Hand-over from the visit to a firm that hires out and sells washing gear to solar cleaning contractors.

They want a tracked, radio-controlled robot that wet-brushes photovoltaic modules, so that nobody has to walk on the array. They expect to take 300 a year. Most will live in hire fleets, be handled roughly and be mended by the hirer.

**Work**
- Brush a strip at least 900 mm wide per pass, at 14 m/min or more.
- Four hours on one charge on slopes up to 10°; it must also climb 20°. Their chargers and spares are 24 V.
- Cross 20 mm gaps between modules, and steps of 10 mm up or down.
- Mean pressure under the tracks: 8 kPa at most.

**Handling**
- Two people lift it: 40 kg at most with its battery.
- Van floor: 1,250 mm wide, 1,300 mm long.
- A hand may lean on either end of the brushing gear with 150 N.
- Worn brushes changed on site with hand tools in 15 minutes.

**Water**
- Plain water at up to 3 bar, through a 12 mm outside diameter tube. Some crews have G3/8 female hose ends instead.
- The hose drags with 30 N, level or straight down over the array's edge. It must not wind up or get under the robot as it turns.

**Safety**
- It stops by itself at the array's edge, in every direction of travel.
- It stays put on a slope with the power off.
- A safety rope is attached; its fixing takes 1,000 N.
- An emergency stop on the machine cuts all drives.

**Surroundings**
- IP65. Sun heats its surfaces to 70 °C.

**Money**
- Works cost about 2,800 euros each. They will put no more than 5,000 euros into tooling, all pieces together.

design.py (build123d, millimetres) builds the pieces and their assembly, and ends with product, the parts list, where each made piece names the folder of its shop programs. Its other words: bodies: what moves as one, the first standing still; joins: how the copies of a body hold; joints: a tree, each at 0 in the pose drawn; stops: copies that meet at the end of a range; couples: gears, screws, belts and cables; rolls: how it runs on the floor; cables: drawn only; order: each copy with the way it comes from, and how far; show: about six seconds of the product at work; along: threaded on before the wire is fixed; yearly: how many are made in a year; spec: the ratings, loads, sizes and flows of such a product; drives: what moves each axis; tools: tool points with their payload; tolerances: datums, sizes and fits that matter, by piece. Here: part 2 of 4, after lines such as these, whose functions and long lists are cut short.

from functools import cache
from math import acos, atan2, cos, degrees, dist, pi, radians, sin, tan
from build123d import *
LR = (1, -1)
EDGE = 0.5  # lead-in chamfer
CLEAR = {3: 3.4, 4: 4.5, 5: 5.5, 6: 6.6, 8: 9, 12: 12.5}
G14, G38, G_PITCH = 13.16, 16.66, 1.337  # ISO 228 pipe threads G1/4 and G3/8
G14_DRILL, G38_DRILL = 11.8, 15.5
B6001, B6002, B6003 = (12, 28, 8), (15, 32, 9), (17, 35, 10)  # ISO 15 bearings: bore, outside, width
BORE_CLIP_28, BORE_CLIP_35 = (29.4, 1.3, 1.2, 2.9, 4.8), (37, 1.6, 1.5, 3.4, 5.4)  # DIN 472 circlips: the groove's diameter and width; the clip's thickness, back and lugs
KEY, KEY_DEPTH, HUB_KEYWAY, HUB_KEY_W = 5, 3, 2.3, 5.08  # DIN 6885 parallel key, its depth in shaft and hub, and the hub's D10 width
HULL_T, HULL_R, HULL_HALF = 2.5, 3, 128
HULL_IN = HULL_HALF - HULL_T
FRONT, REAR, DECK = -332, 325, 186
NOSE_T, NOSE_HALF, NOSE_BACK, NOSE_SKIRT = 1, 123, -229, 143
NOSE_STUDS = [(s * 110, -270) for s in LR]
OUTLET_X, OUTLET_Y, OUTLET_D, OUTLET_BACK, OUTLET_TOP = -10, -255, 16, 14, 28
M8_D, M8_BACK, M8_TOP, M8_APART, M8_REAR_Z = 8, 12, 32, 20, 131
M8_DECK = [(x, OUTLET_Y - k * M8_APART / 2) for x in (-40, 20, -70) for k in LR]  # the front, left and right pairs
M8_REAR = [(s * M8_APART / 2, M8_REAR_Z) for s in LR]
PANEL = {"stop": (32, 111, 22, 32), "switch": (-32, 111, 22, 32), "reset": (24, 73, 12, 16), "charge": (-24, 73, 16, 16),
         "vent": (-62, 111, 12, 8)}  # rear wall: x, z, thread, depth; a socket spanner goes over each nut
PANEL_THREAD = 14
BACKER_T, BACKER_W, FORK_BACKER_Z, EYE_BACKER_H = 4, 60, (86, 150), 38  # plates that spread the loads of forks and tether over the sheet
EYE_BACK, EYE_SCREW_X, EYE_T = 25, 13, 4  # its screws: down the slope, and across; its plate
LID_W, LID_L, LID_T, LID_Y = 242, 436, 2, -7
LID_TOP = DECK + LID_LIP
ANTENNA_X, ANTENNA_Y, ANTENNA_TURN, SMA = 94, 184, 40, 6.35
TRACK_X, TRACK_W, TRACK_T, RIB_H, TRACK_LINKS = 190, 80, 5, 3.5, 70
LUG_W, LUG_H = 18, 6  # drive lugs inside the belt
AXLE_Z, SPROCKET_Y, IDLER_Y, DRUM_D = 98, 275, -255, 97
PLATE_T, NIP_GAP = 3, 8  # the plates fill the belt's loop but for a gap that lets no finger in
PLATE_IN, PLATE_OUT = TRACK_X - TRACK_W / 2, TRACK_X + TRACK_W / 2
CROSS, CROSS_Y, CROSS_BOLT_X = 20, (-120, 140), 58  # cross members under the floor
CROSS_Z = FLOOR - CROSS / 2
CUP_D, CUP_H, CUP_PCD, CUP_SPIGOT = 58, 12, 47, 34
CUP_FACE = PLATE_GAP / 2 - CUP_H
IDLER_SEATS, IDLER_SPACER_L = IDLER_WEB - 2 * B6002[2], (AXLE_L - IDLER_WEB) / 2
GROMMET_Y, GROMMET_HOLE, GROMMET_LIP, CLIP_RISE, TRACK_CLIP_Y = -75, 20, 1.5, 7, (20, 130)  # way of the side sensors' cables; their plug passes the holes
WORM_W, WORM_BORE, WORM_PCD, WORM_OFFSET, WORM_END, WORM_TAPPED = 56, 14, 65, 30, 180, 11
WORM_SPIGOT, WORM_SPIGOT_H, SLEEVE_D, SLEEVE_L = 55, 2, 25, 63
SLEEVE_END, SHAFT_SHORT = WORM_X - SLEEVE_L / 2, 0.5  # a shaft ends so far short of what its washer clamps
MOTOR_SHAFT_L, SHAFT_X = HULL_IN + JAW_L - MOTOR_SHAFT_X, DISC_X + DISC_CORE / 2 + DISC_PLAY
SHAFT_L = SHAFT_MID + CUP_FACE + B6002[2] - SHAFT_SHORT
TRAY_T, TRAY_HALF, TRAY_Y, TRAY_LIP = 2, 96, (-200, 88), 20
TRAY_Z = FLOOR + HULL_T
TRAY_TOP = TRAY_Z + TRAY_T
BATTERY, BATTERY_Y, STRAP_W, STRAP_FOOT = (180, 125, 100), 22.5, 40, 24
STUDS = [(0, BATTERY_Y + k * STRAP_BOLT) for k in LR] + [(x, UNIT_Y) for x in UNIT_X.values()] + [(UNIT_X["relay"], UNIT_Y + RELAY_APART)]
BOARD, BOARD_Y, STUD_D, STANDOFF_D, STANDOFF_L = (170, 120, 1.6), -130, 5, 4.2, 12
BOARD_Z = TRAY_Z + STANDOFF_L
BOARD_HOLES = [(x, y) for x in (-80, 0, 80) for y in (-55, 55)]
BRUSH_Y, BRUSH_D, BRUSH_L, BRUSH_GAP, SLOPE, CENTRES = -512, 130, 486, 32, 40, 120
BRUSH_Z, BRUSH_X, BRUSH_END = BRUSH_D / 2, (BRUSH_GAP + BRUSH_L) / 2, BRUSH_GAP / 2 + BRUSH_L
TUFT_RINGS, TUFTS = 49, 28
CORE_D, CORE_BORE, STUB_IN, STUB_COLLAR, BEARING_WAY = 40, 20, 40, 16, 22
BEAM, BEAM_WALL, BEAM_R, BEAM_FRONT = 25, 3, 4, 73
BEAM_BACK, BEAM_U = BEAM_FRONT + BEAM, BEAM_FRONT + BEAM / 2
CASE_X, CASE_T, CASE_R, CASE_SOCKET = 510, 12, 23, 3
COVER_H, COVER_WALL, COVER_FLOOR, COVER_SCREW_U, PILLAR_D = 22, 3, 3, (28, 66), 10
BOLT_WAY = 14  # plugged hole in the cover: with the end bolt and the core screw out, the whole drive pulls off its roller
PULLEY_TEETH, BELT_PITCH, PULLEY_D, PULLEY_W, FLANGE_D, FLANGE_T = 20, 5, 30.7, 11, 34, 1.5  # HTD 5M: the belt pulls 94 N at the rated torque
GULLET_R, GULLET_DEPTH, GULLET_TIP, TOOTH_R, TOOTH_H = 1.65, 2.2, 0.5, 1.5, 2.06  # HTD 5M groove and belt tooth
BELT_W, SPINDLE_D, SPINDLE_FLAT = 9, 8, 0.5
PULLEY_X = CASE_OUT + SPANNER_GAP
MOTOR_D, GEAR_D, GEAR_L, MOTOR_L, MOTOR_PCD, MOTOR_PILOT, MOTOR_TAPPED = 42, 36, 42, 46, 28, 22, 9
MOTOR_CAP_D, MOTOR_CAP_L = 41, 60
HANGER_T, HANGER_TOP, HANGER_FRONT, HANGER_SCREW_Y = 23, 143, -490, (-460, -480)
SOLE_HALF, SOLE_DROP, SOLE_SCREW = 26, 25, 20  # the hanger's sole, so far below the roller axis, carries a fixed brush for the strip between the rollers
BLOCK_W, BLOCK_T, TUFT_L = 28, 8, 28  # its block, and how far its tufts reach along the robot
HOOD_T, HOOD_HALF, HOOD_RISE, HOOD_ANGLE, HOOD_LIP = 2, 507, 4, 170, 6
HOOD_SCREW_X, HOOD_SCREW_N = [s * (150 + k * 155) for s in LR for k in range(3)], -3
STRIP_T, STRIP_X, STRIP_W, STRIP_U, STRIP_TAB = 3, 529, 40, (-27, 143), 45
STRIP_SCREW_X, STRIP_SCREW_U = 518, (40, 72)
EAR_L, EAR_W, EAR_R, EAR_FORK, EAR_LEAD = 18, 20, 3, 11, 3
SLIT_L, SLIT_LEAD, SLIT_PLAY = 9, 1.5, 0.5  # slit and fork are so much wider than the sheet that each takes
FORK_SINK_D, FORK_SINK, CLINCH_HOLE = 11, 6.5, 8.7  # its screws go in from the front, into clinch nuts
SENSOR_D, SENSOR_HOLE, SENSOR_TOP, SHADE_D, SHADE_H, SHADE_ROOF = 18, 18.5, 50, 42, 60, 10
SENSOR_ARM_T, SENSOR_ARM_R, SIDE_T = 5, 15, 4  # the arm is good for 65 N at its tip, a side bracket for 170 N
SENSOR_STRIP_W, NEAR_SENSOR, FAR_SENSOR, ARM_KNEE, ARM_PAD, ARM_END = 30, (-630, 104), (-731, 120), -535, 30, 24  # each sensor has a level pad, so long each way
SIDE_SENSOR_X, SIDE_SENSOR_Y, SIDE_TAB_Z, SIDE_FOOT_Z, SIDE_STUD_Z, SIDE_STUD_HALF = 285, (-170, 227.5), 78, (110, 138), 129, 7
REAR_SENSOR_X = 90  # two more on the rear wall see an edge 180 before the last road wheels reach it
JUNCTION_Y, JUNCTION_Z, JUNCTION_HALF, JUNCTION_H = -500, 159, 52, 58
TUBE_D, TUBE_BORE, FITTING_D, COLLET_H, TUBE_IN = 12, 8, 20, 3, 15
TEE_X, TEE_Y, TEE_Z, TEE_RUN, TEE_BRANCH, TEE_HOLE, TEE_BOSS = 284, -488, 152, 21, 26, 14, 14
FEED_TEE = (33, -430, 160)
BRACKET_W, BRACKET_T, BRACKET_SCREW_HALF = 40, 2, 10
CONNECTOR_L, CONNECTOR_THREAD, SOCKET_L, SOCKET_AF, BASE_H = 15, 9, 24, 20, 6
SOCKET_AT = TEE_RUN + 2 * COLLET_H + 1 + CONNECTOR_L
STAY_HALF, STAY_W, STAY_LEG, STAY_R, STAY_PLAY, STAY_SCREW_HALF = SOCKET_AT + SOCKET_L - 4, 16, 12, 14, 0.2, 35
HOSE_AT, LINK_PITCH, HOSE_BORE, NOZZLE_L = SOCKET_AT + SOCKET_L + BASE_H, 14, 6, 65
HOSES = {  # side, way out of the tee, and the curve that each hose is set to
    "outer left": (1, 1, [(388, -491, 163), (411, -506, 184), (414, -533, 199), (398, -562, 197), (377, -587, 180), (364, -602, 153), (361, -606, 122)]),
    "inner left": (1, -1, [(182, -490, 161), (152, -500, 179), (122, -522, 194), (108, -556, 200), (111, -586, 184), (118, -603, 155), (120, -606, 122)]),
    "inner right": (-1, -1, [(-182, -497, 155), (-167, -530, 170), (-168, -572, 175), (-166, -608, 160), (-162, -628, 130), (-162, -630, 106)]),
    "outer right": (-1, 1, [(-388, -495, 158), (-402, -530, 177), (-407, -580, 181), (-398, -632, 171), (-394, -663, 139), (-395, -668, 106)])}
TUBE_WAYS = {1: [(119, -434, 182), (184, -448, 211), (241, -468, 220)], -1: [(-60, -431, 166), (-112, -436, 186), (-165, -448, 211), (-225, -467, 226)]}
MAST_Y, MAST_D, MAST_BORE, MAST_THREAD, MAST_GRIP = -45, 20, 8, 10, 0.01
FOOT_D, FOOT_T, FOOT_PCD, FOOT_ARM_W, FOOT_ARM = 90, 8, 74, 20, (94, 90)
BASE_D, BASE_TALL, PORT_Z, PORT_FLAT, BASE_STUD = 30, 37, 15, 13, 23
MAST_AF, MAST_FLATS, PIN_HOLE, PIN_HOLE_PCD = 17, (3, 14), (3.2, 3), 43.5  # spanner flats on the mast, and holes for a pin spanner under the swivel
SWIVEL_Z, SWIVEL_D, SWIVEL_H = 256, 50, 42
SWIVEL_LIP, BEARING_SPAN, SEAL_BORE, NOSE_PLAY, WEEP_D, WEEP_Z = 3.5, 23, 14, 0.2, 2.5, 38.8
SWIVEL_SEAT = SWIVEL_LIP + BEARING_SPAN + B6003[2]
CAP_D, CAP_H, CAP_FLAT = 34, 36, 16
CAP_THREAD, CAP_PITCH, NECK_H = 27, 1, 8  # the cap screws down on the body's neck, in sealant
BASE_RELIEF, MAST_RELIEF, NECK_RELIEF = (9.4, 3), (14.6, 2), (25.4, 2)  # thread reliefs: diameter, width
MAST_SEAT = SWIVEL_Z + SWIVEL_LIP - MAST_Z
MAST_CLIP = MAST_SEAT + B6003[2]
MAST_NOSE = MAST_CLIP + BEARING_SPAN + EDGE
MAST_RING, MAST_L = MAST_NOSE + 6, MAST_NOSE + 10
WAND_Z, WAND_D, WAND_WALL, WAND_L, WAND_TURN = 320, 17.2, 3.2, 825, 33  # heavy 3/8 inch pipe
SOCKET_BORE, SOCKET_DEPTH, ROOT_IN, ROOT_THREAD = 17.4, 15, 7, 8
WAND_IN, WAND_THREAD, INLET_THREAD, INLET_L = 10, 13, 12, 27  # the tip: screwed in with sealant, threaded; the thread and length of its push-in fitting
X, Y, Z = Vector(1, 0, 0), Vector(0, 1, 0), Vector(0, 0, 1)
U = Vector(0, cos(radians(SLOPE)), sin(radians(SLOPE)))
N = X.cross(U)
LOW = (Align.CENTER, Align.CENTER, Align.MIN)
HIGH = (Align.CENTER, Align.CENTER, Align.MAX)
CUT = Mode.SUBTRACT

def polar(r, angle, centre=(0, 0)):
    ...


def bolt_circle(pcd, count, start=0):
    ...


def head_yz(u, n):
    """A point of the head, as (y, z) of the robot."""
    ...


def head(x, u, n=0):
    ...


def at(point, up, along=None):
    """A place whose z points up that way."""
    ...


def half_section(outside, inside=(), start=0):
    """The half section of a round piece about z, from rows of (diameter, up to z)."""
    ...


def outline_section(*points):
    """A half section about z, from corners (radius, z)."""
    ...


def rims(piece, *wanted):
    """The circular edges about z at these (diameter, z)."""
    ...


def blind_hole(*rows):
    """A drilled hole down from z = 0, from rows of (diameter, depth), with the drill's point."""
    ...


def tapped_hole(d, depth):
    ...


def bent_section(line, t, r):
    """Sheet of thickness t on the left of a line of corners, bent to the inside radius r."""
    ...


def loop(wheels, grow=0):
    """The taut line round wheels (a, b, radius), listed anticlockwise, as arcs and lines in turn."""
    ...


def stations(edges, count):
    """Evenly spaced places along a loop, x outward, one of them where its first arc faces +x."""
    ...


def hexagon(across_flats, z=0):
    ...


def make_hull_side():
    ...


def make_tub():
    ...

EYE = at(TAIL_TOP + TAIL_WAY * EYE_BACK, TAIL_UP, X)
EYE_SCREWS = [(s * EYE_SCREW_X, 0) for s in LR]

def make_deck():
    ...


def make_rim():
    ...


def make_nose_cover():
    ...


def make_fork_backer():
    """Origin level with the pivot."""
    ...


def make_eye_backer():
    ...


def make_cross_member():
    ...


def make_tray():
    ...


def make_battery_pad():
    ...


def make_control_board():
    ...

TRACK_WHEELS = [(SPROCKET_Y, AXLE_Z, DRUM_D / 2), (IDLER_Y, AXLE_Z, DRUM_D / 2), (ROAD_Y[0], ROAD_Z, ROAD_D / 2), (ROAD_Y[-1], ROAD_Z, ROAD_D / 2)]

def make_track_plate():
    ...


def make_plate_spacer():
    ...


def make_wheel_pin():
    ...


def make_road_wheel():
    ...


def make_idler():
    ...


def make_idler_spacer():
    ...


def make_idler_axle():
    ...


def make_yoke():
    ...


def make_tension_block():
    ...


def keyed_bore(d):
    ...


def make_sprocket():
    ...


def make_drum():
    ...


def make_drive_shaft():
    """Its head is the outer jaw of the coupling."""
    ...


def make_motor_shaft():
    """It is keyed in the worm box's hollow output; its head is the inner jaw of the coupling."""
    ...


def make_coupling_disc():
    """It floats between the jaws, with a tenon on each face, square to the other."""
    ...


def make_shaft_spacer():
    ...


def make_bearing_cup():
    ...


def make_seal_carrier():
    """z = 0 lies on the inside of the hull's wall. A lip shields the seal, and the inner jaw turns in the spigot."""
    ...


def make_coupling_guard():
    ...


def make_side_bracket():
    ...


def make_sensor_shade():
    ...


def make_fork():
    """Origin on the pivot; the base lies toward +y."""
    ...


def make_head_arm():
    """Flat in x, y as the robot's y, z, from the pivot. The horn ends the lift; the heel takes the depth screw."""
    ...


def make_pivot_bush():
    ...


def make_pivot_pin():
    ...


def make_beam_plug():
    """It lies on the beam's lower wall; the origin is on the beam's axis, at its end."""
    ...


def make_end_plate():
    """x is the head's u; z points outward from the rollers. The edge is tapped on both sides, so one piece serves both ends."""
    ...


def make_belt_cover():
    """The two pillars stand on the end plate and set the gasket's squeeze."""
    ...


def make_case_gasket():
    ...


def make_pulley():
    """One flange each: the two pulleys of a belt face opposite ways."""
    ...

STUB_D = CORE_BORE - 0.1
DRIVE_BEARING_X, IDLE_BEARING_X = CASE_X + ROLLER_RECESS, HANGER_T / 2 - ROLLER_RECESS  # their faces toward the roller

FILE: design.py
DRIVE_STUB = (DRIVE_BEARING_X - BRUSH_END, PULLEY_X - FLANGE_T - BRUSH_END, PULLEY_X + PULLEY_W - BRUSH_END)  # ends of collar, journal and pulley seat
STUB_GROOVE = (11.5, 1.1)  # DIN 471 for 12: this bearing alone locates the roller
# The core slides on the idle stub: it has 4.5 mm to grow, and 40 K of sun lengthen it by 2.2 more than the beam.
IDLE_IN, IDLE_GRIP, IDLE_LEAD, IDLE_HOLLOW = 28, 0.01, 2, (13, 23)
IDLE_STUB = (2, BRUSH_GAP / 2 - IDLE_BEARING_X, BRUSH_GAP / 2 - IDLE_BEARING_X + B6001[2])  # ends of plug, collar and journal; the circlip is closed round the collar
FLAT_L = 9


def make_drive_stub():
    collar, journal, end = DRIVE_STUB
    seat, clip = SPINDLE_D - 0.02, collar + B6001[2]
    with BuildPart() as stub:
        revolve(half_section([(STUB_D, 0), (STUB_COLLAR, collar), (B6001[0], clip), (STUB_GROOVE[0], clip + STUB_GROOVE[1]), (B6001[0], journal), (seat, end)], start=-STUB_IN), Axis.Z)
        chamfer(rims(stub, (STUB_D, -STUB_IN), (B6001[0], journal), (seat, end)), EDGE)
        with Locations((SPINDLE_D / 2 - SPINDLE_FLAT, 0, end)):
            Box(SPINDLE_D, SPINDLE_D, FLAT_L, align=(Align.MIN, Align.CENTER, Align.MAX), mode=CUT)
        with Locations(at((0, 0, -STUB_IN / 2), X)):
            Hole(5 / 2)
    return stub.part


def make_idle_stub():
    """It is pressed into its bearing, and stays in the hanger when the roller is changed."""
    (plug, collar, end), journal = IDLE_STUB, B6001[0] + IDLE_GRIP
    with BuildPart() as stub:
        revolve(half_section([(STUB_D, plug), (STUB_COLLAR, collar), (journal, end)], start=-IDLE_IN), Axis.Z)
        chamfer(rims(stub, (STUB_D, -IDLE_IN)), IDLE_LEAD)
        chamfer(rims(stub, (journal, end)), EDGE)
        with Locations(at(-Z * IDLE_IN, -Z)):
            add(blind_hole(IDLE_HOLLOW), mode=CUT)
    return stub.part


MOTOR_CAP_END, CAP_GLAND, GLAND_PITCH = 8, 12, 1.5


def make_motor_cap():
    bore = GEAR_D + 0.1
    with BuildPart() as cap:
        revolve(half_section([(MOTOR_CAP_D, MOTOR_CAP_L)], [(bore, MOTOR_CAP_L - MOTOR_CAP_END), (CAP_GLAND, MOTOR_CAP_L)]), Axis.Z)
        chamfer(rims(cap, (MOTOR_CAP_D, MOTOR_CAP_L)), 4)
        chamfer(rims(cap, (bore, 0)), EDGE)
    return cap.part


HOOD_R, HOOD_FLAT = BEAM_FRONT - HOOD_T, BEAM / 2 + HOOD_RISE
NOTCH_W, NOTCH_ANGLE = HANGER_T + 2, 42  # for the hanger
HOOD_CENTRE, STRIP_KNEE = head_yz(0, HOOD_RISE), head_yz(STRIP_U[0], CASE_R)


def slit(t, depth, lead):
    """A round-ended slit for a sheet of thickness t, along x from a flared mouth at the origin."""
    half = (t + SLIT_PLAY) / 2
    with BuildSketch() as outline:
        SlotOverall(2 * depth, 2 * half)
        Polygon((0, -half - lead), (lead, -half), (lead, half), (0, half + lead), align=None)
    return outline.sketch


def make_hood():
    """Formed hot and cooled on its form, so it keeps its curve unheld. Along x; y is the head's u, and z its n, from the centre of the curve."""
    def curve(width):
        return Plane.XY * Pos(0, HOOD_R + HOOD_T / 2) * Face.make_rect(width, HOOD_T)
    ear_z = STRIP_KNEE[1] + (STRIP_T - SLIT_PLAY) / 2 - HOOD_CENTRE[1]  # the upper prongs lie on the tabs
    with BuildPart() as hood:
        revolve(curve(2 * (HOOD_HALF + EAR_L)), Axis.X, HOOD_ANGLE)
        with BuildSketch(Rot(X=-SLOPE) * at(Z * ear_z, -Y, X)) as ears:
            Rectangle(2 * HOOD_HALF, 2 * EAR_W)
            Rectangle(2 * (HOOD_HALF + EAR_L), EAR_W)
            fillet([v for v in ears.vertices() if abs(v.Y) < EAR_W - EAR_R], EAR_R)
            with PolarLocations(HOOD_HALF + EAR_L, 2):
                add(slit(STRIP_T, EAR_FORK, EAR_LEAD), rotation=180, mode=CUT)
        extrude(amount=2 * HOOD_R, mode=Mode.INTERSECT)
        revolve(curve(2 * HOOD_HALF), Axis.X, HOOD_ANGLE)
        extrude(curve(2 * HOOD_HALF), HOOD_FLAT, dir=-Z)
        extrude(Rot(X=HOOD_ANGLE) * curve(2 * HOOD_HALF), HOOD_LIP, dir=Z.rotate(Axis.X, HOOD_ANGLE))
        revolve(curve(NOTCH_W), Axis.X, NOTCH_ANGLE, mode=CUT)
        extrude(curve(NOTCH_W), HOOD_FLAT, dir=-Z, mode=CUT)
        with BuildSketch(Plane.XZ.offset(-HOOD_R)):
            with Locations([(x, HOOD_SCREW_N - HOOD_RISE) for x in HOOD_SCREW_X]):
                SlotOverall(5.5, CLEAR[3])  # the sheet grows 0.7 more than the beam in the sun
        extrude(amount=-HOOD_T, mode=CUT)
    return hood.part


def end_strip(side):
    """It lies on the end plate, and has a pierced tab ahead, whose inner edge is slit for the hood's ear."""
    knee = STRIP_KNEE
    with BuildPart() as strip:
        extrude(Plane.YZ * bent_section([(knee[0] - STRIP_TAB, knee[1]), knee, head_yz(STRIP_U[1], CASE_R)], STRIP_T, STRIP_T), STRIP_W / 2, both=True)
        with Locations((0, knee[0] - STRIP_TAB + 18, knee[1])):
            Hole(SENSOR_HOLE / 2, 2 * STRIP_T)
        with Locations([at(head(side * (STRIP_SCREW_X - STRIP_X), u, CASE_R), N) for u in STRIP_SCREW_U]):
            Hole(CLEAR[4] / 2, 2 * STRIP_T)
        mouth = at((-side * STRIP_W / 2, HOOD_CENTRE[0] - HOOD_R - HOOD_T / 2, knee[1]), Z, X * side)
        extrude(mouth * slit(HOOD_T, SLIT_L, SLIT_LEAD), STRIP_T, dir=Z, mode=CUT)
    return strip.part


def make_left_end_strip():
    return end_strip(1)


def make_right_end_strip():
    with BuildPart() as strip:
        add(mirror(make_left_end_strip(), Plane.YZ, mode=Mode.PRIVATE))
    return strip.part


FRONT_SENSORS = [Vector(0, *place) for place in (NEAR_SENSOR, FAR_SENSOR)]


def make_sensor_arm():
    (near_y, near_z), (far_y, far_z) = NEAR_SENSOR, FAR_SENSOR
    line = [(far_y - ARM_END, far_z), (far_y + ARM_PAD, far_z), (near_y - ARM_PAD, near_z), (near_y + ARM_PAD, near_z), (ARM_KNEE, HANGER_TOP), (HANGER_SCREW_Y[0] + 10, HANGER_TOP)]
    with BuildPart() as arm:
        extrude(Plane.YZ * bent_section(line, SENSOR_ARM_T, SENSOR_ARM_R), SENSOR_STRIP_W / 2, both=True)
        with Locations(FRONT_SENSORS):
            Hole(SENSOR_HOLE / 2, 2 * SENSOR_ARM_T)
        with Locations([(0, y, HANGER_TOP) for y in HANGER_SCREW_Y]):
            Hole(CLEAR[4] / 2, 2 * SENSOR_ARM_T)
    return arm.part


def make_tee_bracket():
    knee, back = head_yz(BEAM_BACK, 21), TEE_Y + FITTING_D / 2
    with BuildPart() as bracket:
        line = [(back, TEE_Z + TEE_HOLE + 7), (back, knee[1]), knee, head_yz(BEAM_BACK, -8)]
        extrude(Plane.YZ * bent_section(line, BRACKET_T, BRACKET_T), BRACKET_W / 2, both=True)
        with Locations([at(head(k * BRACKET_SCREW_HALF, BEAM_BACK), U) for k in LR]):
            Hole(CLEAR[3] / 2, 2 * BRACKET_T)
        with Locations([at((k * TEE_HOLE, back, TEE_Z + TEE_HOLE), Y) for k in LR]):
            Hole(CLEAR[4] / 2, 2 * BRACKET_T)
    return bracket.part


def make_feed_bracket():
    shelf, foot = FEED_TEE[2] - FITTING_D / 2 - BRACKET_T, head_yz(BEAM_U - 8, BEAM / 2)
    knee = (foot[0] + (shelf - foot[1]) / tan(radians(SLOPE)), shelf)
    with BuildPart() as bracket:
        extrude(Plane.YZ * bent_section([foot, knee, (FEED_TEE[1] + TEE_HOLE + 7, shelf)], BRACKET_T, BRACKET_T), BRACKET_W / 2, both=True)
        with Locations([at(head(k * BRACKET_SCREW_HALF, BEAM_U, BEAM / 2), N) for k in LR]):
            Hole(CLEAR[3] / 2, 2 * BRACKET_T)
        with Locations([(k * TEE_HOLE, FEED_TEE[1] + TEE_HOLE, shelf) for k in LR]):
            Hole(CLEAR[4] / 2, 2 * BRACKET_T)
    return bracket.part


def make_socket_stay():
    """It stands on the beam; y is the head's u, and z its n. Each leg has an eye for a hose socket."""
    offset = Vector(0, TEE_Y, TEE_Z) - head(0, BEAM_U, BEAM / 2)
    eye, necks = (offset.dot(U), offset.dot(N)), [(k * STAY_W / 2, STAY_LEG) for k in LR]
    touch = [polar(STAY_R, degrees(atan2(p[1] - eye[1], p[0] - eye[0]) + k * acos(STAY_R / dist(p, eye))), eye) for p, k in zip(necks, LR)]
    with BuildPart() as stay:
        extrude(Plane.XZ * bent_section([(-STAY_HALF, STAY_LEG), (-STAY_HALF, 0), (STAY_HALF, 0), (STAY_HALF, STAY_LEG)], BRACKET_T, BRACKET_T), STAY_W / 2, both=True)
        with BuildSketch(Plane.YZ.offset(-STAY_HALF), Plane.YZ.offset(STAY_HALF - BRACKET_T)):
            Polygon(*necks[::-1], *touch, align=None)
            with Locations(eye):
                Circle(STAY_R)
                RegularPolygon((SOCKET_AF + STAY_PLAY) / 2, 6, major_radius=False, rotation=90 - SLOPE, mode=CUT)
        extrude(amount=BRACKET_T)
        with Locations([(k * STAY_SCREW_HALF, 0) for k in LR]):
            Hole(CLEAR[3] / 2, 2 * BRACKET_T)
    return stay.part


# ---------------------------------------------------------------- water

def make_hose_socket():
    with BuildPart() as socket:
        extrude(hexagon(SOCKET_AF), SOCKET_L, dir=Z)
        revolve(outline_section((0, 0), (9.5, 0), (12.5, 3), (12.5, SOCKET_L - 3), (9.5, SOCKET_L), (0, SOCKET_L)), Axis.Z, mode=Mode.INTERSECT)
        Hole(G14 / 2)
    return socket.part


def make_mast_foot():
    """Screwed and bonded under the lid; its arms end just inside the rim."""
    with BuildPart() as foot:
        with BuildSketch() as outline:
            Circle(FOOT_D / 2)
            for k in LR:
                SlotCenterPoint((0, 0), (FOOT_ARM[0], k * FOOT_ARM[1]), FOOT_ARM_W)
            fillet([v for v in outline.vertices() if Vector(v).length < FOOT_D / 2 + 0.1 and abs(v.Y) > 1], FOOT_T)
        extrude(amount=FOOT_T)
        Hole(CLEAR[12] / 2)
        with Locations(bolt_circle(FOOT_PCD, 4)):
            Hole(5 / 2)
    return foot.part


PORT = ((G14, 12), (G14_DRILL, 16))  # G1/4 side port: thread, drill
BASE_SOCKET = ((G38, 12.5), (G38_DRILL, 15), (10, 26))


def make_mast_base():
    with BuildPart() as base:
        revolve(half_section([(12, -BASE_RELIEF[1]), (BASE_RELIEF[0], 0), (BASE_D, BASE_TALL)], start=-BASE_STUD), Axis.Z)
        chamfer(rims(base, (BASE_D, BASE_TALL), (12, -BASE_STUD)), 1)
        with Locations((0, -PORT_FLAT, 0)):
            Box(BASE_D, BASE_D, BASE_TALL, align=(Align.CENTER, Align.MAX, Align.MIN), mode=CUT)
        with Locations((0, 0, BASE_TALL)):
            add(blind_hole(*BASE_SOCKET), mode=CUT)
        with Locations(at((0, -PORT_FLAT, PORT_Z), -Y)):
            add(blind_hole(*PORT), mode=CUT)
    return base.part


CIRCLIP_GROOVE, RING_GROOVE, RING = (16.2, 1.1), (11.6, 2), (11.5, 1.5)  # DIN 471 for 17; O-ring groove; its bore and cord


def make_mast():
    """The load turns with the wand, so both inner rings are pressed on (k5)."""
    d, nose = B6003[0] + MAST_GRIP, SEAL_BORE - 2 * NOSE_PLAY
    with BuildPart() as mast:
        revolve(half_section([(G38, -MAST_RELIEF[1]), (MAST_RELIEF[0], 0), (MAST_D, MAST_SEAT), (d, MAST_CLIP), (CIRCLIP_GROOVE[0], MAST_CLIP + CIRCLIP_GROOVE[1]), (d, MAST_NOSE),
                              (nose, MAST_RING), (RING_GROOVE[0], MAST_RING + RING_GROOVE[1]), (nose, MAST_L)], [(MAST_BORE, MAST_L)], -MAST_THREAD), Axis.Z)
        chamfer(rims(mast, (G38, -MAST_THREAD), (nose, MAST_L)), 1)
        chamfer(rims(mast, (d, MAST_NOSE)), EDGE)
        with Locations([at((k * MAST_AF / 2, 0, MAST_FLATS[0]), Z, X * k) for k in LR]):
            Box(MAST_D, MAST_D, MAST_FLATS[1] - MAST_FLATS[0], align=(Align.MIN, Align.CENTER, Align.MIN), mode=CUT)
    return mast.part


NECK_TOP, SHOULDER_D, WEEP_ROOM, NECK_MOUTH = SWIVEL_H + NECK_H, 30, (18, SWIVEL_SEAT + 4), (22, 3)


def make_swivel_body():
    """The bearings go in from below; their seat and the seal's bore are one line of bores."""
    seat, (groove, width, *_), (mouth, deep) = B6003[1], BORE_CLIP_35, NECK_MOUTH
    with BuildPart() as body:
        revolve(half_section([(SWIVEL_D, SWIVEL_H), (NECK_RELIEF[0], SWIVEL_H + NECK_RELIEF[1]), (CAP_THREAD, NECK_TOP)],
                             [(seat, SWIVEL_LIP - width), (groove, SWIVEL_LIP), (seat, SWIVEL_SEAT), (SHOULDER_D, SWIVEL_SEAT + 1.5), WEEP_ROOM,
                              (SEAL_BORE, NECK_TOP - deep), (mouth, NECK_TOP)]), Axis.Z)
        chamfer(rims(body, (SWIVEL_D, 0), (SWIVEL_D, SWIVEL_H), (SEAL_BORE, WEEP_ROOM[1])), 1)
        chamfer(rims(body, (seat, 0), (CAP_THREAD, NECK_TOP)), EDGE)
        with Locations(at(Z * WEEP_Z, Y)):
            Hole(WEEP_D / 2)
        with Locations([at((*p, 0), -Z) for p in bolt_circle(PIN_HOLE_PCD, 2)]):
            add(blind_hole(PIN_HOLE), mode=CUT)
    return body.part


def make_swivel_spacer():
    """It stands between the bearings' outer rings."""
    length = BEARING_SPAN - B6003[2]
    with BuildPart() as spacer:
        revolve(half_section([(B6003[1] - 0.2, length)], [(SHOULDER_D, length)]), Axis.Z)
    return spacer.part


CAP_PORT_Z = WAND_Z - SWIVEL_Z - SWIVEL_H
CAP_FLAT_Z = CAP_PORT_Z - 10
CAP_RECESS = ((CAP_THREAD, NECK_H + 1.5), (CAP_THREAD - CAP_PITCH, NECK_H + 3))  # thread, drill
WAND_PORT = ((SOCKET_BORE, SOCKET_DEPTH), (G38, SOCKET_DEPTH + ROOT_IN + 2.5), (G38_DRILL, SOCKET_DEPTH + ROOT_IN + 6))  # socket, G3/8 thread, drill
CAP_WAY_D, CAP_WAY_X, CAP_WAY_TOP = 6.5, -9.5, CAP_PORT_Z + 3  # the water goes down behind the wand's end


def make_swivel_cap():
    with BuildPart() as cap:
        revolve(half_section([(CAP_D, CAP_H)], [*CAP_RECESS, (0, CAP_H)]), Axis.Z)
        chamfer(rims(cap, (CAP_D, CAP_H)), 2)
        with Locations((CAP_FLAT, 0, CAP_H)):
            Box(CAP_D, CAP_D, CAP_H - CAP_FLAT_Z, align=(Align.MIN, Align.CENTER, Align.MAX), mode=CUT)
        with Locations(at((CAP_FLAT, 0, CAP_PORT_Z), -X)):
            for d, depth in WAND_PORT:
                Cylinder(d / 2, depth, align=LOW, mode=CUT)
        with Locations(at((CAP_WAY_X, 0, 0), -Z)):
            add(blind_hole((CAP_WAY_D, CAP_WAY_TOP)), mode=CUT)
    return cap.part


def make_wand():
    with BuildPart() as wand:
        revolve(half_section([(G38, ROOT_THREAD), (WAND_D, WAND_L - WAND_THREAD), (G38, WAND_L)], [(WAND_D - 2 * WAND_WALL, WAND_L)]), Axis.Z)
        chamfer(rims(wand, (G38, 0), (G38, WAND_L)), EDGE)
    return wand.part


# ---------------------------------------------------------------- bought units

def make_track():
    """Flat in x, y as the robot's y, z."""
    links, cord = stations(loop(TRACK_WHEELS, TRACK_T / 2), TRACK_LINKS), TRACK_T / 2
    with BuildPart() as track:
        with BuildSketch():
            add(Face(Wire(loop(TRACK_WHEELS, TRACK_T + RIB_H))))
            with Locations(links):
                Polygon((cord + 0.1, -3), (cord + RIB_H + 1, -4.5), (cord + RIB_H + 1, 4.5), (cord + 0.1, 3), align=None, mode=CUT)
        extrude(amount=TRACK_W / 2 - 3, both=True)
        extrude(Face(Wire(loop(TRACK_WHEELS, TRACK_T))), TRACK_W / 2, both=True)
        extrude(Face(Wire(loop(TRACK_WHEELS))), TRACK_W / 2, both=True, mode=CUT)
        with BuildSketch():
            with Locations(links):
                Polygon((-cord - LUG_H, -1.8), (-cord + 0.5, -4), (-cord + 0.5, 4), (-cord - LUG_H, 1.8), align=None)
        extrude(amount=LUG_W / 2, both=True)
    return track.part


def make_brush_belt():
    pitch_r = PULLEY_TEETH * BELT_PITCH / 2 / pi
    wheels = [(CENTRES, 0, PULLEY_D / 2), (0, 0, PULLEY_D / 2)]
    with BuildPart() as belt:
        with BuildSketch():
            add(Face(Wire(loop(wheels, 1.75))))
            add(Face(Wire(loop(wheels))), mode=CUT)
            with Locations(stations(loop(wheels, pitch_r - PULLEY_D / 2), PULLEY_TEETH + 2 * CENTRES // BELT_PITCH)):
                with Locations((PULLEY_D / 2 - pitch_r - TOOTH_H + 1.8, 0)):
                    SlotOverall(3.6, 2 * TOOTH_R)
        extrude(amount=BELT_W)
    return belt.part


CORE_SEAT = CORE_D / 2 - 1


def make_roller():
    """A plastic core with staggered rings of tufts; a few are left out over the cross screw at its driven end."""
    step, pitch, reach = 360 / TUFTS, BRUSH_L / TUFT_RINGS, (BRUSH_L - STUB_IN) / 2
    def ring(k):
        z, turn = (k + 0.5) * pitch - BRUSH_L / 2, k % 2 / 2
        tufts = [(t + turn) * step for t in range(TUFTS)]
        kept = [a for a in tufts if abs(z - reach) > pitch or 25 < a < 335]
        corners = [polar(r, a + f * step) for a in kept for r, f in ((CORE_D / 2 + 1, -0.5), (BRUSH_D / 2, -0.3), (BRUSH_D / 2, 0.3))]
        if kept != tufts:
            corners += [polar(CORE_D / 2 - 3, a) for a in (335, 350, 10, 25)]
        return Solid.extrude(Pos(Z * (z - 0.4 * pitch)) * Face(Wire.make_polygon(corners), [Wire.make_circle(CORE_D / 2 - 5)]), Z * 0.8 * pitch)
    with BuildPart() as core:
        Cylinder(CORE_D / 2, BRUSH_L)
    with BuildPart(mode=Mode.PRIVATE) as holes:
        Cylinder(CORE_BORE / 2, BRUSH_L + 2)
        with Locations(at((CORE_SEAT, 0, reach), X)):
            Cylinder(5.5, 5, align=LOW)
            Cylinder(CLEAR[5] / 2, CORE_SEAT, align=HIGH)
    return core.part.fuse(*map(ring, range(TUFT_RINGS))).cut(holes.part)


def make_fixed_brush():
    """z = 0 lies on the hanger's sole; the tufts end level with the rollers'."""
    with BuildPart() as brush:
        Box(BLOCK_W, 2 * SOLE_HALF, BLOCK_T, align=HIGH)
        with Locations(-Z * BLOCK_T):
            Box(BRUSH_GAP, TUFT_L, BRUSH_Z - SOLE_DROP - BLOCK_T, align=HIGH)
        with Locations([(0, k * SOLE_SCREW) for k in LR]):
            Hole(CLEAR[4] / 2)
    return brush.part


WORM_HOLES = bolt_circle(WORM_PCD, 4, 45)


def make_track_motor():
    """Worm box, motor and encoder; z is the output axis, and the motor points along -x."""
    with BuildPart() as unit:
        with BuildSketch():
            with Locations((0, 8.5)):
                RectangleRounded(80, 97, 8)
        extrude(amount=WORM_W / 2 - 4, both=True)
        Cylinder(75 / 2, WORM_W)
        Cylinder(WORM_SPIGOT / 2 - 0.02, WORM_W + 2 * WORM_SPIGOT_H)
        with Locations(at((-40, WORM_OFFSET, 0), -X, Y)):
            Box(54, 54, 15, align=LOW)
            Cylinder(27, 125, align=LOW)
            Cylinder(22, WORM_END - 40, align=LOW)
        Hole(SLEEVE_D / 2 + 0.1)
        with Locations([at((a, b, k * WORM_W / 2), Z * k) for a, b in WORM_HOLES for k in LR]):
            add(tapped_hole(6, WORM_TAPPED), mode=CUT)
    return unit.part


def make_track_motor_output():
    with BuildPart() as sleeve:
        Cylinder(SLEEVE_D / 2, SLEEVE_L, align=LOW)
        extrude(keyed_bore(WORM_BORE), SLEEVE_L, mode=CUT)
    return sleeve.part


def make_brush_motor():
    with BuildPart() as unit:
        tail = -GEAR_L - MOTOR_L
        revolve(half_section([(GEAR_D, tail), (MOTOR_D, -GEAR_L - 7), (MOTOR_D - 1, -GEAR_L - 6), (MOTOR_D, -GEAR_L), (GEAR_D, -10), (GEAR_D + 4, 0), (MOTOR_PILOT - 0.05, 2)],
                             [(0, -12), (SPINDLE_D + 0.1, 2)], tail - 20), Axis.Z)
        with Locations(bolt_circle(MOTOR_PCD, 4, 45)):
            add(tapped_hole(3, MOTOR_TAPPED), mode=CUT)
    return unit.part


def make_brush_motor_output():
    end = PULLEY_X + PULLEY_W + FLANGE_T - CASE_X
    with BuildPart() as spindle:
        revolve(half_section([(SPINDLE_D - 0.02, end)], start=-11.9), Axis.Z)
        with Locations((SPINDLE_D / 2 - SPINDLE_FLAT, 0, end)):
            Box(SPINDLE_D, SPINDLE_D, 15, align=(Align.MIN, Align.CENTER, Align.MAX), mode=CUT)
    return spindle.part


def make_battery():
    with BuildPart() as pack:
        Box(*BATTERY, align=LOW)
        fillet(pack.edges(), 4)
        with Locations((-55, 40, BATTERY[2])):
            Box(36, 16, 8, align=LOW)  # socket for the load and the charger
    return pack.part


def make_tray_unit(width, length, height):
    """A boxed unit with a fixing tab, whose hole is the origin."""
    with BuildPart() as unit:
        with Locations((0, 9 + length / 2)):
            Box(width, length, height, align=LOW)
        fillet(unit.edges().filter_by(Axis.Z), 2)
        with Locations((0, 1.5)):
            Box(14, 17, 2, align=LOW)
        Hole(CLEAR[5] / 2)
    return unit.part


def make_panel_part(name, *front):
    """A threaded barrel through the wall, and rows of (diameter, up to z) in front of it."""
    _, _, d, behind = PANEL[name]
    with BuildPart() as part:
        revolve(half_section([*[(d - 2, -PANEL_THREAD)] * (behind > PANEL_THREAD), (d, 0), *front], start=-behind), Axis.Z)
        fillet(part.edges().sort_by(Axis.Z)[-1], 1.5)
    return part.part


OUTLET_THREAD, OUTLET_NUT = 11, 3


def make_hull_socket():
    """It goes in from inside, with its lead on; z = 0 is the outside of the wall."""
    with BuildPart() as socket:
        revolve(half_section([(13, -HULL_T - 2), (20, -HULL_T), (OUTLET_D, OUTLET_THREAD)], start=-OUTLET_BACK), Axis.Z)
    return socket.part


def make_hull_plug():
    """A coupling ring, a body and a cable nut."""
    with BuildPart() as plug:
        revolve(half_section([(19.5, 16), (16, 18), (18, OUTLET_TOP)], [(OUTLET_D, OUTLET_THREAD), (0, OUTLET_TOP)], OUTLET_NUT + 1), Axis.Z)
        chamfer(rims(plug, (18, OUTLET_TOP)), 3)
    return plug.part


M8_THREAD, M8_NUT = 9, 2.5

def make_sensor_socket():
    """Like the head's socket, it goes in from inside."""
    with BuildPart() as socket:
        revolve(half_section([(M8_D, -HULL_T - 2), (12, -HULL_T), (M8_D, M8_THREAD)], start=-M8_BACK), Axis.Z)
    return socket.part


def make_sensor_plug():
    """A coupling ring, and a body and sleeve that are moulded on the lead."""
    with BuildPart() as plug:
        revolve(half_section([(10, 11), (8, 12), (9.5, M8_TOP - 8), (6.5, M8_TOP)], [(M8_D, M8_THREAD), (0, M8_TOP)], M8_NUT + 1), Axis.Z)
        chamfer(rims(plug, (9.5, M8_TOP - 8)), 1)
    return plug.part


def make_rope_eye():
    """A plate with a saddle, and a ring that folds up in it."""
    wire, ring_r, saddle_y = 6, 16.5, 13
    with BuildPart() as eye:
        with BuildSketch():
            with Locations((0, 6)):
                RectangleRounded(44, 30, 8)
            with Locations(EYE_SCREWS):
                Circle(CLEAR[6] / 2, mode=CUT)
        extrude(amount=EYE_T)
        with Locations(at((0, saddle_y, wire + 1), X)):
            Cylinder(wire, 12)
        with Locations((0, saddle_y + ring_r, EYE_T + wire / 2 + 0.5)):
            Torus(ring_r, wire / 2)
    return eye.part


def make_antenna():
    """An SMA bulkhead socket with a whip that is folded along +x."""
    with BuildPart() as antenna:
        revolve(half_section([(SMA, 0), (10, 10), (9, 26)], start=-8), Axis.Z)
        with Locations(at(Z * 21, X)):
            Cone(4, 2.8, 72, align=LOW)
    return antenna.part


def make_sensor():
    """z = 0 is the underside of its bracket; it looks along -z."""
    with BuildPart() as sensor:
        revolve(half_section([(SENSOR_D, 16), (17, SENSOR_TOP - 8), (8, SENSOR_TOP)], start=-14), Axis.Z)
        chamfer(rims(sensor, (17, SENSOR_TOP - 8)), 2)
    return sensor.part


def make_junction():
    """Three plugs with coupling nuts, on a foot; the origin lies under their crossing."""
    rise = JUNCTION_Z - HANGER_TOP - SENSOR_ARM_T
    with BuildPart() as junction:
        for way, length in ((X, JUNCTION_HALF), (-X, JUNCTION_HALF), (Z, JUNCTION_H)):
            with Locations(at(Z * rise, way)):
                Cylinder(10.5 if way.X else 10, length - 20, align=LOW)
                with Locations(Z * (length - 24)):
                    Cylinder(12.5, 18, align=LOW)
                with Locations(Z * (length - 6)):
                    Cone(12.5, 8, 6, align=LOW)
        with Locations((0, 20)):
            Box(18, 56, 3, align=LOW)
        Box(16, 12, rise, align=LOW)
        with Locations([(0, y - JUNCTION_Y) for y in HANGER_SCREW_Y]):
            Hole(CLEAR[4] / 2, 4)
    return junction.part


def make_grommet(hole, bore, wall):
    """It is pushed in along z, up to its flange; a tapered lip holds it."""
    barb, top = hole + 1.2, wall + 2.5
    with BuildPart() as grommet:
        revolve(half_section([(hole + 4, 0), (hole, wall), (barb, top)], [(bore, top)], -GROMMET_LIP), Axis.Z)
        chamfer(rims(grommet, (barb, top)), 1.5)
    return grommet.part


def make_cable_tie(width, depth, rise=0):
    """Drawn tight round cables that run along z, side by side along y; the head and its cut tail point along x. A base lies that rise away, toward +y."""
    with BuildPart() as tie:
        with BuildSketch():
            RectangleRounded(depth + 2, width + 2, depth / 2 + 0.9)
            with Locations((depth / 2, 0)):
                Rectangle(5, 4.5, align=(Align.MIN, Align.CENTER))
                Rectangle(14, 1, align=(Align.MIN, Align.CENTER))
            RectangleRounded(depth, width, depth / 2 - 0.1, mode=CUT)
        extrude(amount=1.5, both=True)
        if rise:
            with Locations((depth / 2, rise)):
                Box(12, rise - width / 2 - 0.5, 12, align=(Align.CENTER, Align.MAX, Align.CENTER))
    return tie.part


def make_cable_clip():
    """The cables run along x."""
    with BuildPart() as clip:
        Box(16, 16, 1.5, align=LOW)
        with Locations(at(Z * CLIP_RISE, X)):
            Cylinder(CLIP_RISE - 0.5, 6)
            Hole(10 / 2)
    return clip.part


COLLET_D, COLLET_IN = 15, 5


def tube_socket():
    """The room for a collet and a tube's end, down from a fitting's mouth."""
    return Solid.revolve(half_section([(TUBE_D, -COLLET_IN), (COLLET_D, 0)], start=COLLET_H - TUBE_IN), 360, Axis.Z)


def make_tee():
    """The run lies along x and the branch along z; its back is +y."""
    mouths = [at(X * TEE_RUN, X), at(-X * TEE_RUN, -X), at(Z * TEE_BRANCH, Z)]
    with BuildPart() as tee:
        with Locations(at((0, 0, 0), X)):
            Cylinder(FITTING_D / 2, 2 * TEE_RUN)
        Cylinder(FITTING_D / 2 - 0.5, TEE_BRANCH, align=LOW)
        with Locations([at((k * (TEE_HOLE - 3), FITTING_D / 2 - TEE_BOSS / 2, TEE_HOLE - 3), Y, X) for k in LR]):
            Box(15, 15, TEE_BOSS)
        with Locations([at((k * TEE_HOLE, 0, TEE_HOLE), Y) for k in LR]):
            Hole(4.2 / 2)
        with Locations(at((0, 0, 0), X)):
            Hole(TUBE_BORE / 2 + 0.5)
        Cylinder(TUBE_BORE / 2, TEE_BRANCH, align=LOW, mode=CUT)
        with Locations(mouths):
            add(tube_socket(), mode=CUT)
    return tee.part


def make_collet():
    with BuildPart() as collet:
        revolve(half_section([(COLLET_D, 0), (FITTING_D, COLLET_H)], [(TUBE_D, COLLET_H)], -COLLET_IN), Axis.Z)
    return collet.part


def make_connector():
    with BuildPart() as connector:
        extrude(hexagon(19), 6, dir=Z)
        revolve(half_section([(G14, 0), (18.5, CONNECTOR_L)], start=-CONNECTOR_THREAD), Axis.Z)
        Hole(TUBE_BORE / 2)
        with Locations(Z * CONNECTOR_L):
            add(tube_socket(), mode=CUT)
    return connector.part


def make_inlet():
    with BuildPart() as inlet:
        extrude(hexagon(SOCKET_AF + 1), INLET_L - 9, dir=Z)
        Cylinder(FITTING_D / 2, INLET_L, align=LOW)
        Cylinder(G38 / 2, INLET_THREAD, align=LOW, mode=CUT)
        Hole(TUBE_BORE / 2)
        with Locations(Z * INLET_L):
            add(tube_socket(), mode=CUT)
    return inlet.part


STUB_TUBE_L = 2 * TUBE_IN + 1


def tube_ring():
    return Face(Wire.make_circle(TUBE_D / 2), [Wire.make_circle(TUBE_BORE / 2)])


def make_tube_stub():
    with BuildPart() as tube:
        extrude(tube_ring(), STUB_TUBE_L)
    return tube.part


def make_branch_tube(side):
    mouth, top = Vector(FEED_TEE) + X * side * (TEE_RUN + COLLET_H), Vector(side * TEE_X, TEE_Y, TEE_Z + TEE_BRANCH + COLLET_H)
    with BuildPart() as tube:
        with BuildLine() as way:
            Line(mouth - X * side * TUBE_IN, mouth + X * side * 2)
            Spline(mouth + X * side * 2, *TUBE_WAYS[side], top + Z * 2, tangents=(X * side, -Z))
            Line(top + Z * 2, top - Z * TUBE_IN)
        sweep(at(mouth - X * side * TUBE_IN, X * side) * tube_ring(), way.wire())
    return tube.part


def make_hose_base():
    with BuildPart() as base:
        extrude(hexagon(17), BASE_H, dir=Z)
        Cylinder(G14 / 2, CONNECTOR_THREAD, align=HIGH)
        Hole(HOSE_BORE / 2)
    return base.part


LINK = ((0, 6), (0.08, 7.5), (0.25, 8), (0.45, 7.4), (0.8, 4.9))  # share of a link's length, radius


def make_jointed_hose(name):
    """Ball and socket links along the curve that the hose is set to."""
    side, way, points = HOSES[name]
    out, start = X * side * way, Vector(side * (TEE_X + way * HOSE_AT), TEE_Y, TEE_Z)
    curve = Edge.make_spline([start, *map(Vector, points)], [out, -Z], scale=False)
    count, across, planes = round(curve.length / LINK_PITCH), Y, []
    for share, r in [((k + f) / count, r) for k in range(count) for f, r in LINK] + [(1, LINK[0][1])]:
        ahead = curve % share
        across = (across - ahead * across.dot(ahead)).normalized()
        planes.append((Plane(curve @ share, x_dir=across, z_dir=ahead), r))
    skin, bore = [Wire.make_circle(r, plane) for plane, r in planes], [Wire.make_circle(HOSE_BORE / 2, plane) for plane, _ in planes]
    walls = [Face.make_surface_from_curves(a.edge(), b.edge()) for rings in (skin, bore) for a, b in zip(rings, rings[1:])]
    return Solid(Shell([*walls, *(Face(skin[k], [bore[k]]) for k in (0, -1))]))


def make_nozzle():
    neck = -NOZZLE_L + 24
    with BuildPart() as nozzle:
        revolve(outline_section((0, 0), (8.5, 0), (9.5, -2), (9.5, -24), (7, -28), (8, -33), (8, -37), (6.5, neck), (0, neck)), Axis.Z)
        for grow, mode in ((0, Mode.ADD), (-1.7, CUT)):
            loft([Pos(Z * z) * Face.make_rect(w + 2 * grow, t + 2 * grow) for w, t, z in ((10, 9.6, neck + 1), (28, 5, -NOZZLE_L))], mode=mode)
        Cylinder(HOSE_BORE / 2, -neck, align=HIGH, mode=CUT)
    return nozzle.part


# ---------------------------------------------------------------- standard parts

BUTTON_HEADS = {3: (5.7, 1.65, 2), 4: (7.6, 2.2, 2.5), 5: (9.5, 2.75, 3), 6: (10.5, 3.3, 4), 8: (14, 4.4, 5)}  # ISO 7380: across, high, key
CAP_HEADS = {3: (5.5, 3, 2.5), 5: (8.5, 5, 4), 6: (10, 6, 5), 8: (13, 8, 6)}  # ISO 4762
HEX_HEADS = {3: (5.5, 2), 6: (10, 4), 8: (13, 5.3)}  # ISO 4017


@cache
def make_button_screw(d, length):
    across, high, key = BUTTON_HEADS[d]
    with BuildPart() as screw:
        revolve(half_section([(d, 0), (across, high)], start=-length), Axis.Z)
        fillet(rims(screw, (across, high)), 0.85 * high)
        extrude(hexagon(key, high), 0.6 * high, dir=-Z, mode=CUT)
    return screw.part


@cache
def make_cap_screw(d, length):
    across, high, key = CAP_HEADS[d]
    with BuildPart() as screw:
        revolve(half_section([(d, 0), (across, high)], start=-length), Axis.Z)
        extrude(hexagon(key, high), 0.55 * high, dir=-Z, mode=CUT)
    return screw.part


@cache
def make_hex_bolt(d, length):
    with BuildPart() as bolt:
        extrude(hexagon(HEX_HEADS[d][0]), HEX_HEADS[d][1], dir=Z)
        Cylinder(d / 2, length, align=HIGH)
    return bolt.part


@cache
def make_set_screw(d, length):
    with BuildPart() as screw:
        Cylinder(d / 2, length, align=HIGH)
        extrude(hexagon(d / 2), d / 2, dir=-Z, mode=CUT)
    return screw.part


@cache
def make_nut(d, across_flats, high):
    with BuildPart() as nut:
        extrude(hexagon(across_flats), high, dir=Z)
        Hole(d / 2)
    return nut.part


@cache
def make_ring(bore, outside, high):
    """Washers, seals, standoffs and studs."""
    with BuildPart() as ring:
        revolve(half_section([(outside, high)], [(bore, high)]), Axis.Z)
    return ring.part


def make_inner_ring(size):
    return make_ring(size[0], size[0] + 0.32 * (size[1] - size[0]), size[2])


def make_outer_ring(size):
    return make_ring(size[0] + 0.32 * (size[1] - size[0]) + 0.2, size[1], size[2])


@cache
def make_clip(groove, outside, high, mouth):
    with BuildPart() as clip:
        revolve(half_section([(outside, high)], [(groove, high)]), Axis.Z)
        Box(outside, mouth, high, align=(Align.MIN, Align.CENTER, Align.MIN), mode=CUT)
    return clip.part


def make_bore_clip(size):
    """It tapers from its back to two lugs, which are pierced for the pliers."""
    groove, _, thick, back, lug = size
    lugs = [polar((groove - lug) / 2 - 0.1, k * 28) for k in LR]
    with BuildPart() as clip:
        with BuildSketch():
            Circle(groove / 2)
            with Locations((0.3 * back, 0)):
                Circle(groove / 2 - 0.7 * back, mode=CUT)
            Polygon((0, 0), *(polar(groove, k * 28) for k in LR[::-1]), align=None, mode=CUT)
            with Locations(lugs):
                Circle(lug / 2)
                Circle(1, mode=CUT)
        extrude(amount=thick)
    return clip.part


@cache
def make_key(length):
    with BuildPart() as key:
        with BuildSketch(Plane.YZ):
            SlotOverall(length, KEY, rotation=90)
        extrude(amount=KEY)
    return key.part


def make_clinch_nut():
    with BuildPart() as nut:
        revolve(half_section([(CLINCH_HOLE, 0), (11, 4)], [(6, 4)], -0.9), Axis.Z)
    return nut.part


@cache
def make_gland():
    d, across, high, bore = CAP_GLAND, 15, 22, 6.5
    with BuildPart() as gland:
        extrude(hexagon(across), 3.5, dir=Z)
        revolve(half_section([(d, 0), (d - 1, 5.5), (1.11 * across, high)], start=-8), Axis.Z)
        chamfer(rims(gland, (1.11 * across, high)), 2.5)
        Hole(bore / 2)
    return gland.part


def make_o_ring():
    with BuildPart() as ring:
        Torus(sum(RING) / 2, RING[1] / 2)
    return ring.part


# ---------------------------------------------------------------- places

def axial(s, x, y, z, way=1):
    """On side s, x from the middle plane, with z pointing outward (way 1) or inward (-1)."""
    return at((s * x, y, z), X * s * way, Y)


def flat(x):
    """For a piece that is drawn flat in the robot's y, z."""
    return at(X * x, X, Y)


def on_sprocket(s, x, way=1):
    return axial(s, x, SPROCKET_Y, AXLE_Z, way)


def plate_faces(s, points):
    """Screw seats on the inner plate of a track unit, then on the outer."""
    return [axial(s, TRACK_X + k * TRACK_W / 2, y, z, k) for k in (-1, 1) for y, z in points]


def on_case(s, x, u=0, n=0, way=1):
    return at(head(s * x, u, n), X * s * way, U)


def on_roller(s, x, way=1):
    return at(head(s * x, 0), X * s * way, -U)


def on_rear_wall(name, inside=False):
    x, z = PANEL[name][:2]
    return at((x, REAR - HULL_T * inside, z), -Y if inside else Y, X)


def on_manifold(s, k, reach, way=1):
    """Along the run of the tee on side s, outward (k 1) or inward (-1)."""
    return at((s * (TEE_X + k * reach), TEE_Y, TEE_Z), X * s * k * way, Z)


def on_mast(z):
    return Location((0, MAST_Y, z))


WAND_WAY = Vector(*polar(1, -90 - WAND_TURN))
WAND_ROOT = CAP_FLAT - SOCKET_DEPTH - ROOT_IN
WAND_TIP = WAND_ROOT + WAND_L - WAND_IN + INLET_L


def on_wand(reach):
    return at(Vector(0, MAST_Y, WAND_Z) + WAND_WAY * reach, WAND_WAY, Z)


ARMS = [(s, k) for s, k, _ in HOSES.values()]
TEES = [Location((s * TEE_X, TEE_Y, TEE_Z)) for s in LR] + [at(FEED_TEE, Y, X)]
MAST_PORT = at((0, MAST_Y - PORT_FLAT, LID_TOP + PORT_Z), -Y, X)
CONNECTORS = [on_manifold(s, k, SOCKET_AT, -1) for s, k in ARMS] + [MAST_PORT]
BRACKETS = [at((s * PLATE_OUT, y, 0), Z, X * s) for s in LR for y in SIDE_SENSOR_Y] + [at((s * REAR_SENSOR_X, REAR, 0), Z, Y) for s in LR]
SENSORS = [Location(p) for p in FRONT_SENSORS] + [place * Pos(SIDE_SENSOR_X - PLATE_OUT, 0, SIDE_TAB_Z) for place in BRACKETS]
HEAD_OUTLET = Location((OUTLET_X, OUTLET_Y, DECK))
SENSOR_OUTLETS = [Location((x, y, DECK)) for x, y in M8_DECK] + [at((x, REAR, z), Y, X) for x, z in M8_REAR]
UNDER_EYE = EYE * at(-Z * HULL_T, -Z, X)
ANTENNAS = [Location((s * ANTENNA_X, ANTENNA_Y, LID_TOP), -90 - s * ANTENNA_TURN) for s in LR]
SPROCKET_BEARINGS = [on_sprocket(s, TRACK_X + k * CUP_FACE, k) for s in LR for k in (-1, 1)]
IDLER_BEARINGS = [axial(s, TRACK_X + k * IDLER_SEATS / 2, IDLER_Y, AXLE_Z, k) for s in LR for k in (-1, 1)]
ROLLER_BEARINGS = [place for s in LR for place in (on_roller(s, IDLE_BEARING_X, -1), on_roller(s, DRIVE_BEARING_X))]
SWIVEL_BEARINGS = [on_mast(SWIVEL_Z + SWIVEL_LIP + k * BEARING_SPAN) for k in range(2)]
SHAFT_ENDS = [place for s in LR for place in (on_sprocket(s, SLEEVE_END, -1), on_sprocket(s, SHAFT_X + SHAFT_L + SHAFT_SHORT))]
PULLEYS = [place for s in LR for place in (on_roller(s, PULLEY_X), on_case(s, PULLEY_X + PULLEY_W, CENTRES, way=-1) * Rot(Z=180))]
MOTOR_TAIL = CASE_X - GEAR_L - MOTOR_L
CUP_SCREWS = [(SPROCKET_Y + a, AXLE_Z + b) for a, b in bolt_circle(CUP_PCD, 4, 45)]
HULL_CLIP_WAY = Vector(0, *polar(1, -35))
HULL_CLIPS = [at((s * HULL_HALF, -185, 166), X * s, HULL_CLIP_WAY) for s in LR]
BEAM_CLIPS = [at(head(s * 215, BEAM_BACK), U, X * s) for s in LR]
TRACK_CLIPS = [at((s * PLATE_OUT, y, AXLE_Z), X * s, Y) for s in LR for y in TRACK_CLIP_Y]
LEAD_TIE = at((-10, -608, 170), (0, -0.8, -0.6), (0, -0.6, 0.8))
TIE_X, TIE_RISE = 160, 6
BEAM_TIES = [at(head(s * TIE_X, BEAM_U + 5, BEAM / 2 + TIE_RISE), X, -U) for s in LR]
WASHER_T, SMALL_WASHER_T = 3, 0.5

if __name__ == "__main__":
    hull_side, cross_member, track_plate, plate_spacer, track = make_hull_side(), make_cross_member(), make_track_plate(), make_plate_spacer(), make_track()
    wheel_pin, road_wheel, idler, idler_axle, yoke, tension_block = make_wheel_pin(), make_road_wheel(), make_idler(), make_idler_axle(), make_yoke(), make_tension_block()
    sprocket, drum, drive_shaft, shaft_spacer, bearing_cup, seal_carrier = make_sprocket(), make_drum(), make_drive_shaft(), make_shaft_spacer(), make_bearing_cup(), make_seal_carrier()
    track_motor, track_output, brush_motor, brush_output = make_track_motor(), make_track_motor_output(), make_brush_motor(), make_brush_motor_output()
    side_bracket, sensor, shade, antenna = make_side_bracket(), make_sensor(), make_sensor_shade(), make_antenna()
    fork, head_arm, pivot_bush, pivot_pin, beam_plug = make_fork(), make_head_arm(), make_pivot_bush(), make_pivot_pin(), make_beam_plug()
    end_plate, belt_cover, case_gasket, pulley, brush_belt, motor_cap = make_end_plate(), make_belt_cover(), make_case_gasket(), make_pulley(), make_brush_belt(), make_motor_cap()
    roller, drive_stub, idle_stub, tee_bracket = make_roller(), make_drive_stub(), make_idle_stub(), make_tee_bracket()
    tee, collet, connector, tube_stub, hose_socket, hose_base, nozzle = make_tee(), make_collet(), make_connector(), make_tube_stub(), make_hose_socket(), make_hose_base(), make_nozzle()
    fork_backer, grommet, cable_clip, cable_tie = make_fork_backer(), make_grommet(GROMMET_HOLE, 10, PLATE_T), make_cable_clip(), make_cable_tie(6, 6, TIE_RISE)
    motor_shaft, coupling_disc, idler_spacer, cover_plug = make_motor_shaft(), make_coupling_disc(), make_idler_spacer(), make_grommet(BOLT_WAY, 0, COVER_FLOOR)
    sensor_socket, sensor_plug, clinch_nut, coupling_guard, socket_stay = make_sensor_socket(), make_sensor_plug(), make_clinch_nut(), make_coupling_guard(), make_socket_stay()
    assembly = Compound(children=[
        Location() * make_tub(),  # Tub-1
        *[flat(x) * hull_side for x in (HULL_IN, -HULL_HALF)],  # Hull side
        Location() * make_deck(),  # Deck-1
        Location((0, LID_Y, DECK)) * make_rim(),  # Rim-1
        Location() * make_nose_cover(),  # Nose cover-1
        *[Location((x, y, DECK - HULL_T)) * make_ring(0, 4, 8) for x, y in NOSE_STUDS],  # Nose stud
        *[Location((x, y, DECK + NOSE_T)) * make_nut(4, 7, 3.2) for x, y in NOSE_STUDS],  # Nose nut
        HEAD_OUTLET * make_hull_socket(),  # Hull socket-1
        HEAD_OUTLET * make_nut(OUTLET_D, 19, OUTLET_NUT),  # Hull socket nut-1
        HEAD_OUTLET * make_hull_plug(),  # Hull plug-1
        *[place * sensor_socket for place in SENSOR_OUTLETS],  # Sensor socket
        *[place * make_nut(M8_D, 11, M8_NUT) for place in SENSOR_OUTLETS],  # Sensor socket nut
        *[place * sensor_plug for place in SENSOR_OUTLETS],  # Sensor plug
        on_rear_wall("stop") * make_panel_part("stop", (29, 8), (20, 16), (38, 28)),  # Stop button-1
        on_rear_wall("switch") * make_panel_part("switch", (30, 6), (22, 22)),  # Main switch-1
        *[on_rear_wall(name, True) * make_nut(22, 27, 4) for name in ("stop", "switch")],  # Switch nut
        on_rear_wall("reset") * make_panel_part("reset", (15, 2), (10, 6)),  # Reset button-1
        on_rear_wall("vent") * make_panel_part("vent", (17, 7)),  # Vent-1
        *[on_rear_wall(name, True) * make_nut(12, 15, 3) for name in ("reset", "vent")],  # Panel nut
        on_rear_wall("charge") * make_panel_part("charge", (20, 3), (18, 12)),  # Charge socket-1
        on_rear_wall("charge", True) * make_nut(16, 19, 3),  # Socket nut-1
        EYE * make_rope_eye(),  # Rope eye-1
        UNDER_EYE * make_eye_backer(),  # Eye backer-1
        *[UNDER_EYE * Pos(x, y, BACKER_T) * clinch_nut for x, y in EYE_SCREWS],  # Eye nut
        *[EYE * Pos(x, y, EYE_T) * make_button_screw(6, 16) for x, y in EYE_SCREWS],  # Eye screw
        *[Location((0, y, CROSS_Z)) * cross_member for y in CROSS_Y],  # Cross member
        Location((0, 0, TRAY_Z)) * make_tray(),  # Tray-1
        *[Location((s * CROSS_BOLT_X, y, TRAY_TOP)) * make_button_screw(6, 20) for y in CROSS_Y for s in LR],  # Floor screw
        *[Location((x, y, TRAY_Z)) * make_ring(0, STUD_D, 12) for x, y in STUDS],  # Stud
        *[Location((x, y, TRAY_TOP + TRAY_T)) * make_nut(5, 8, 4.7) for x, y in STUDS],  # Stud nut
        *[Location((x, BOARD_Y + y, TRAY_Z)) * make_ring(3, STANDOFF_D, STANDOFF_L) for x, y in BOARD_HOLES],  # Standoff
        Location((0, BOARD_Y, BOARD_Z)) * make_control_board(),  # Control board-1
        *[Location((x, BOARD_Y + y, BOARD_Z + BOARD[2])) * make_cap_screw(3, 8) for x, y in BOARD_HOLES],  # Board screw
        Location((0, BATTERY_Y, TRAY_TOP)) * make_battery(),  # Battery-1
        Location((0, BATTERY_Y, TRAY_TOP + BATTERY[2])) * make_battery_pad(),  # Battery pad-1
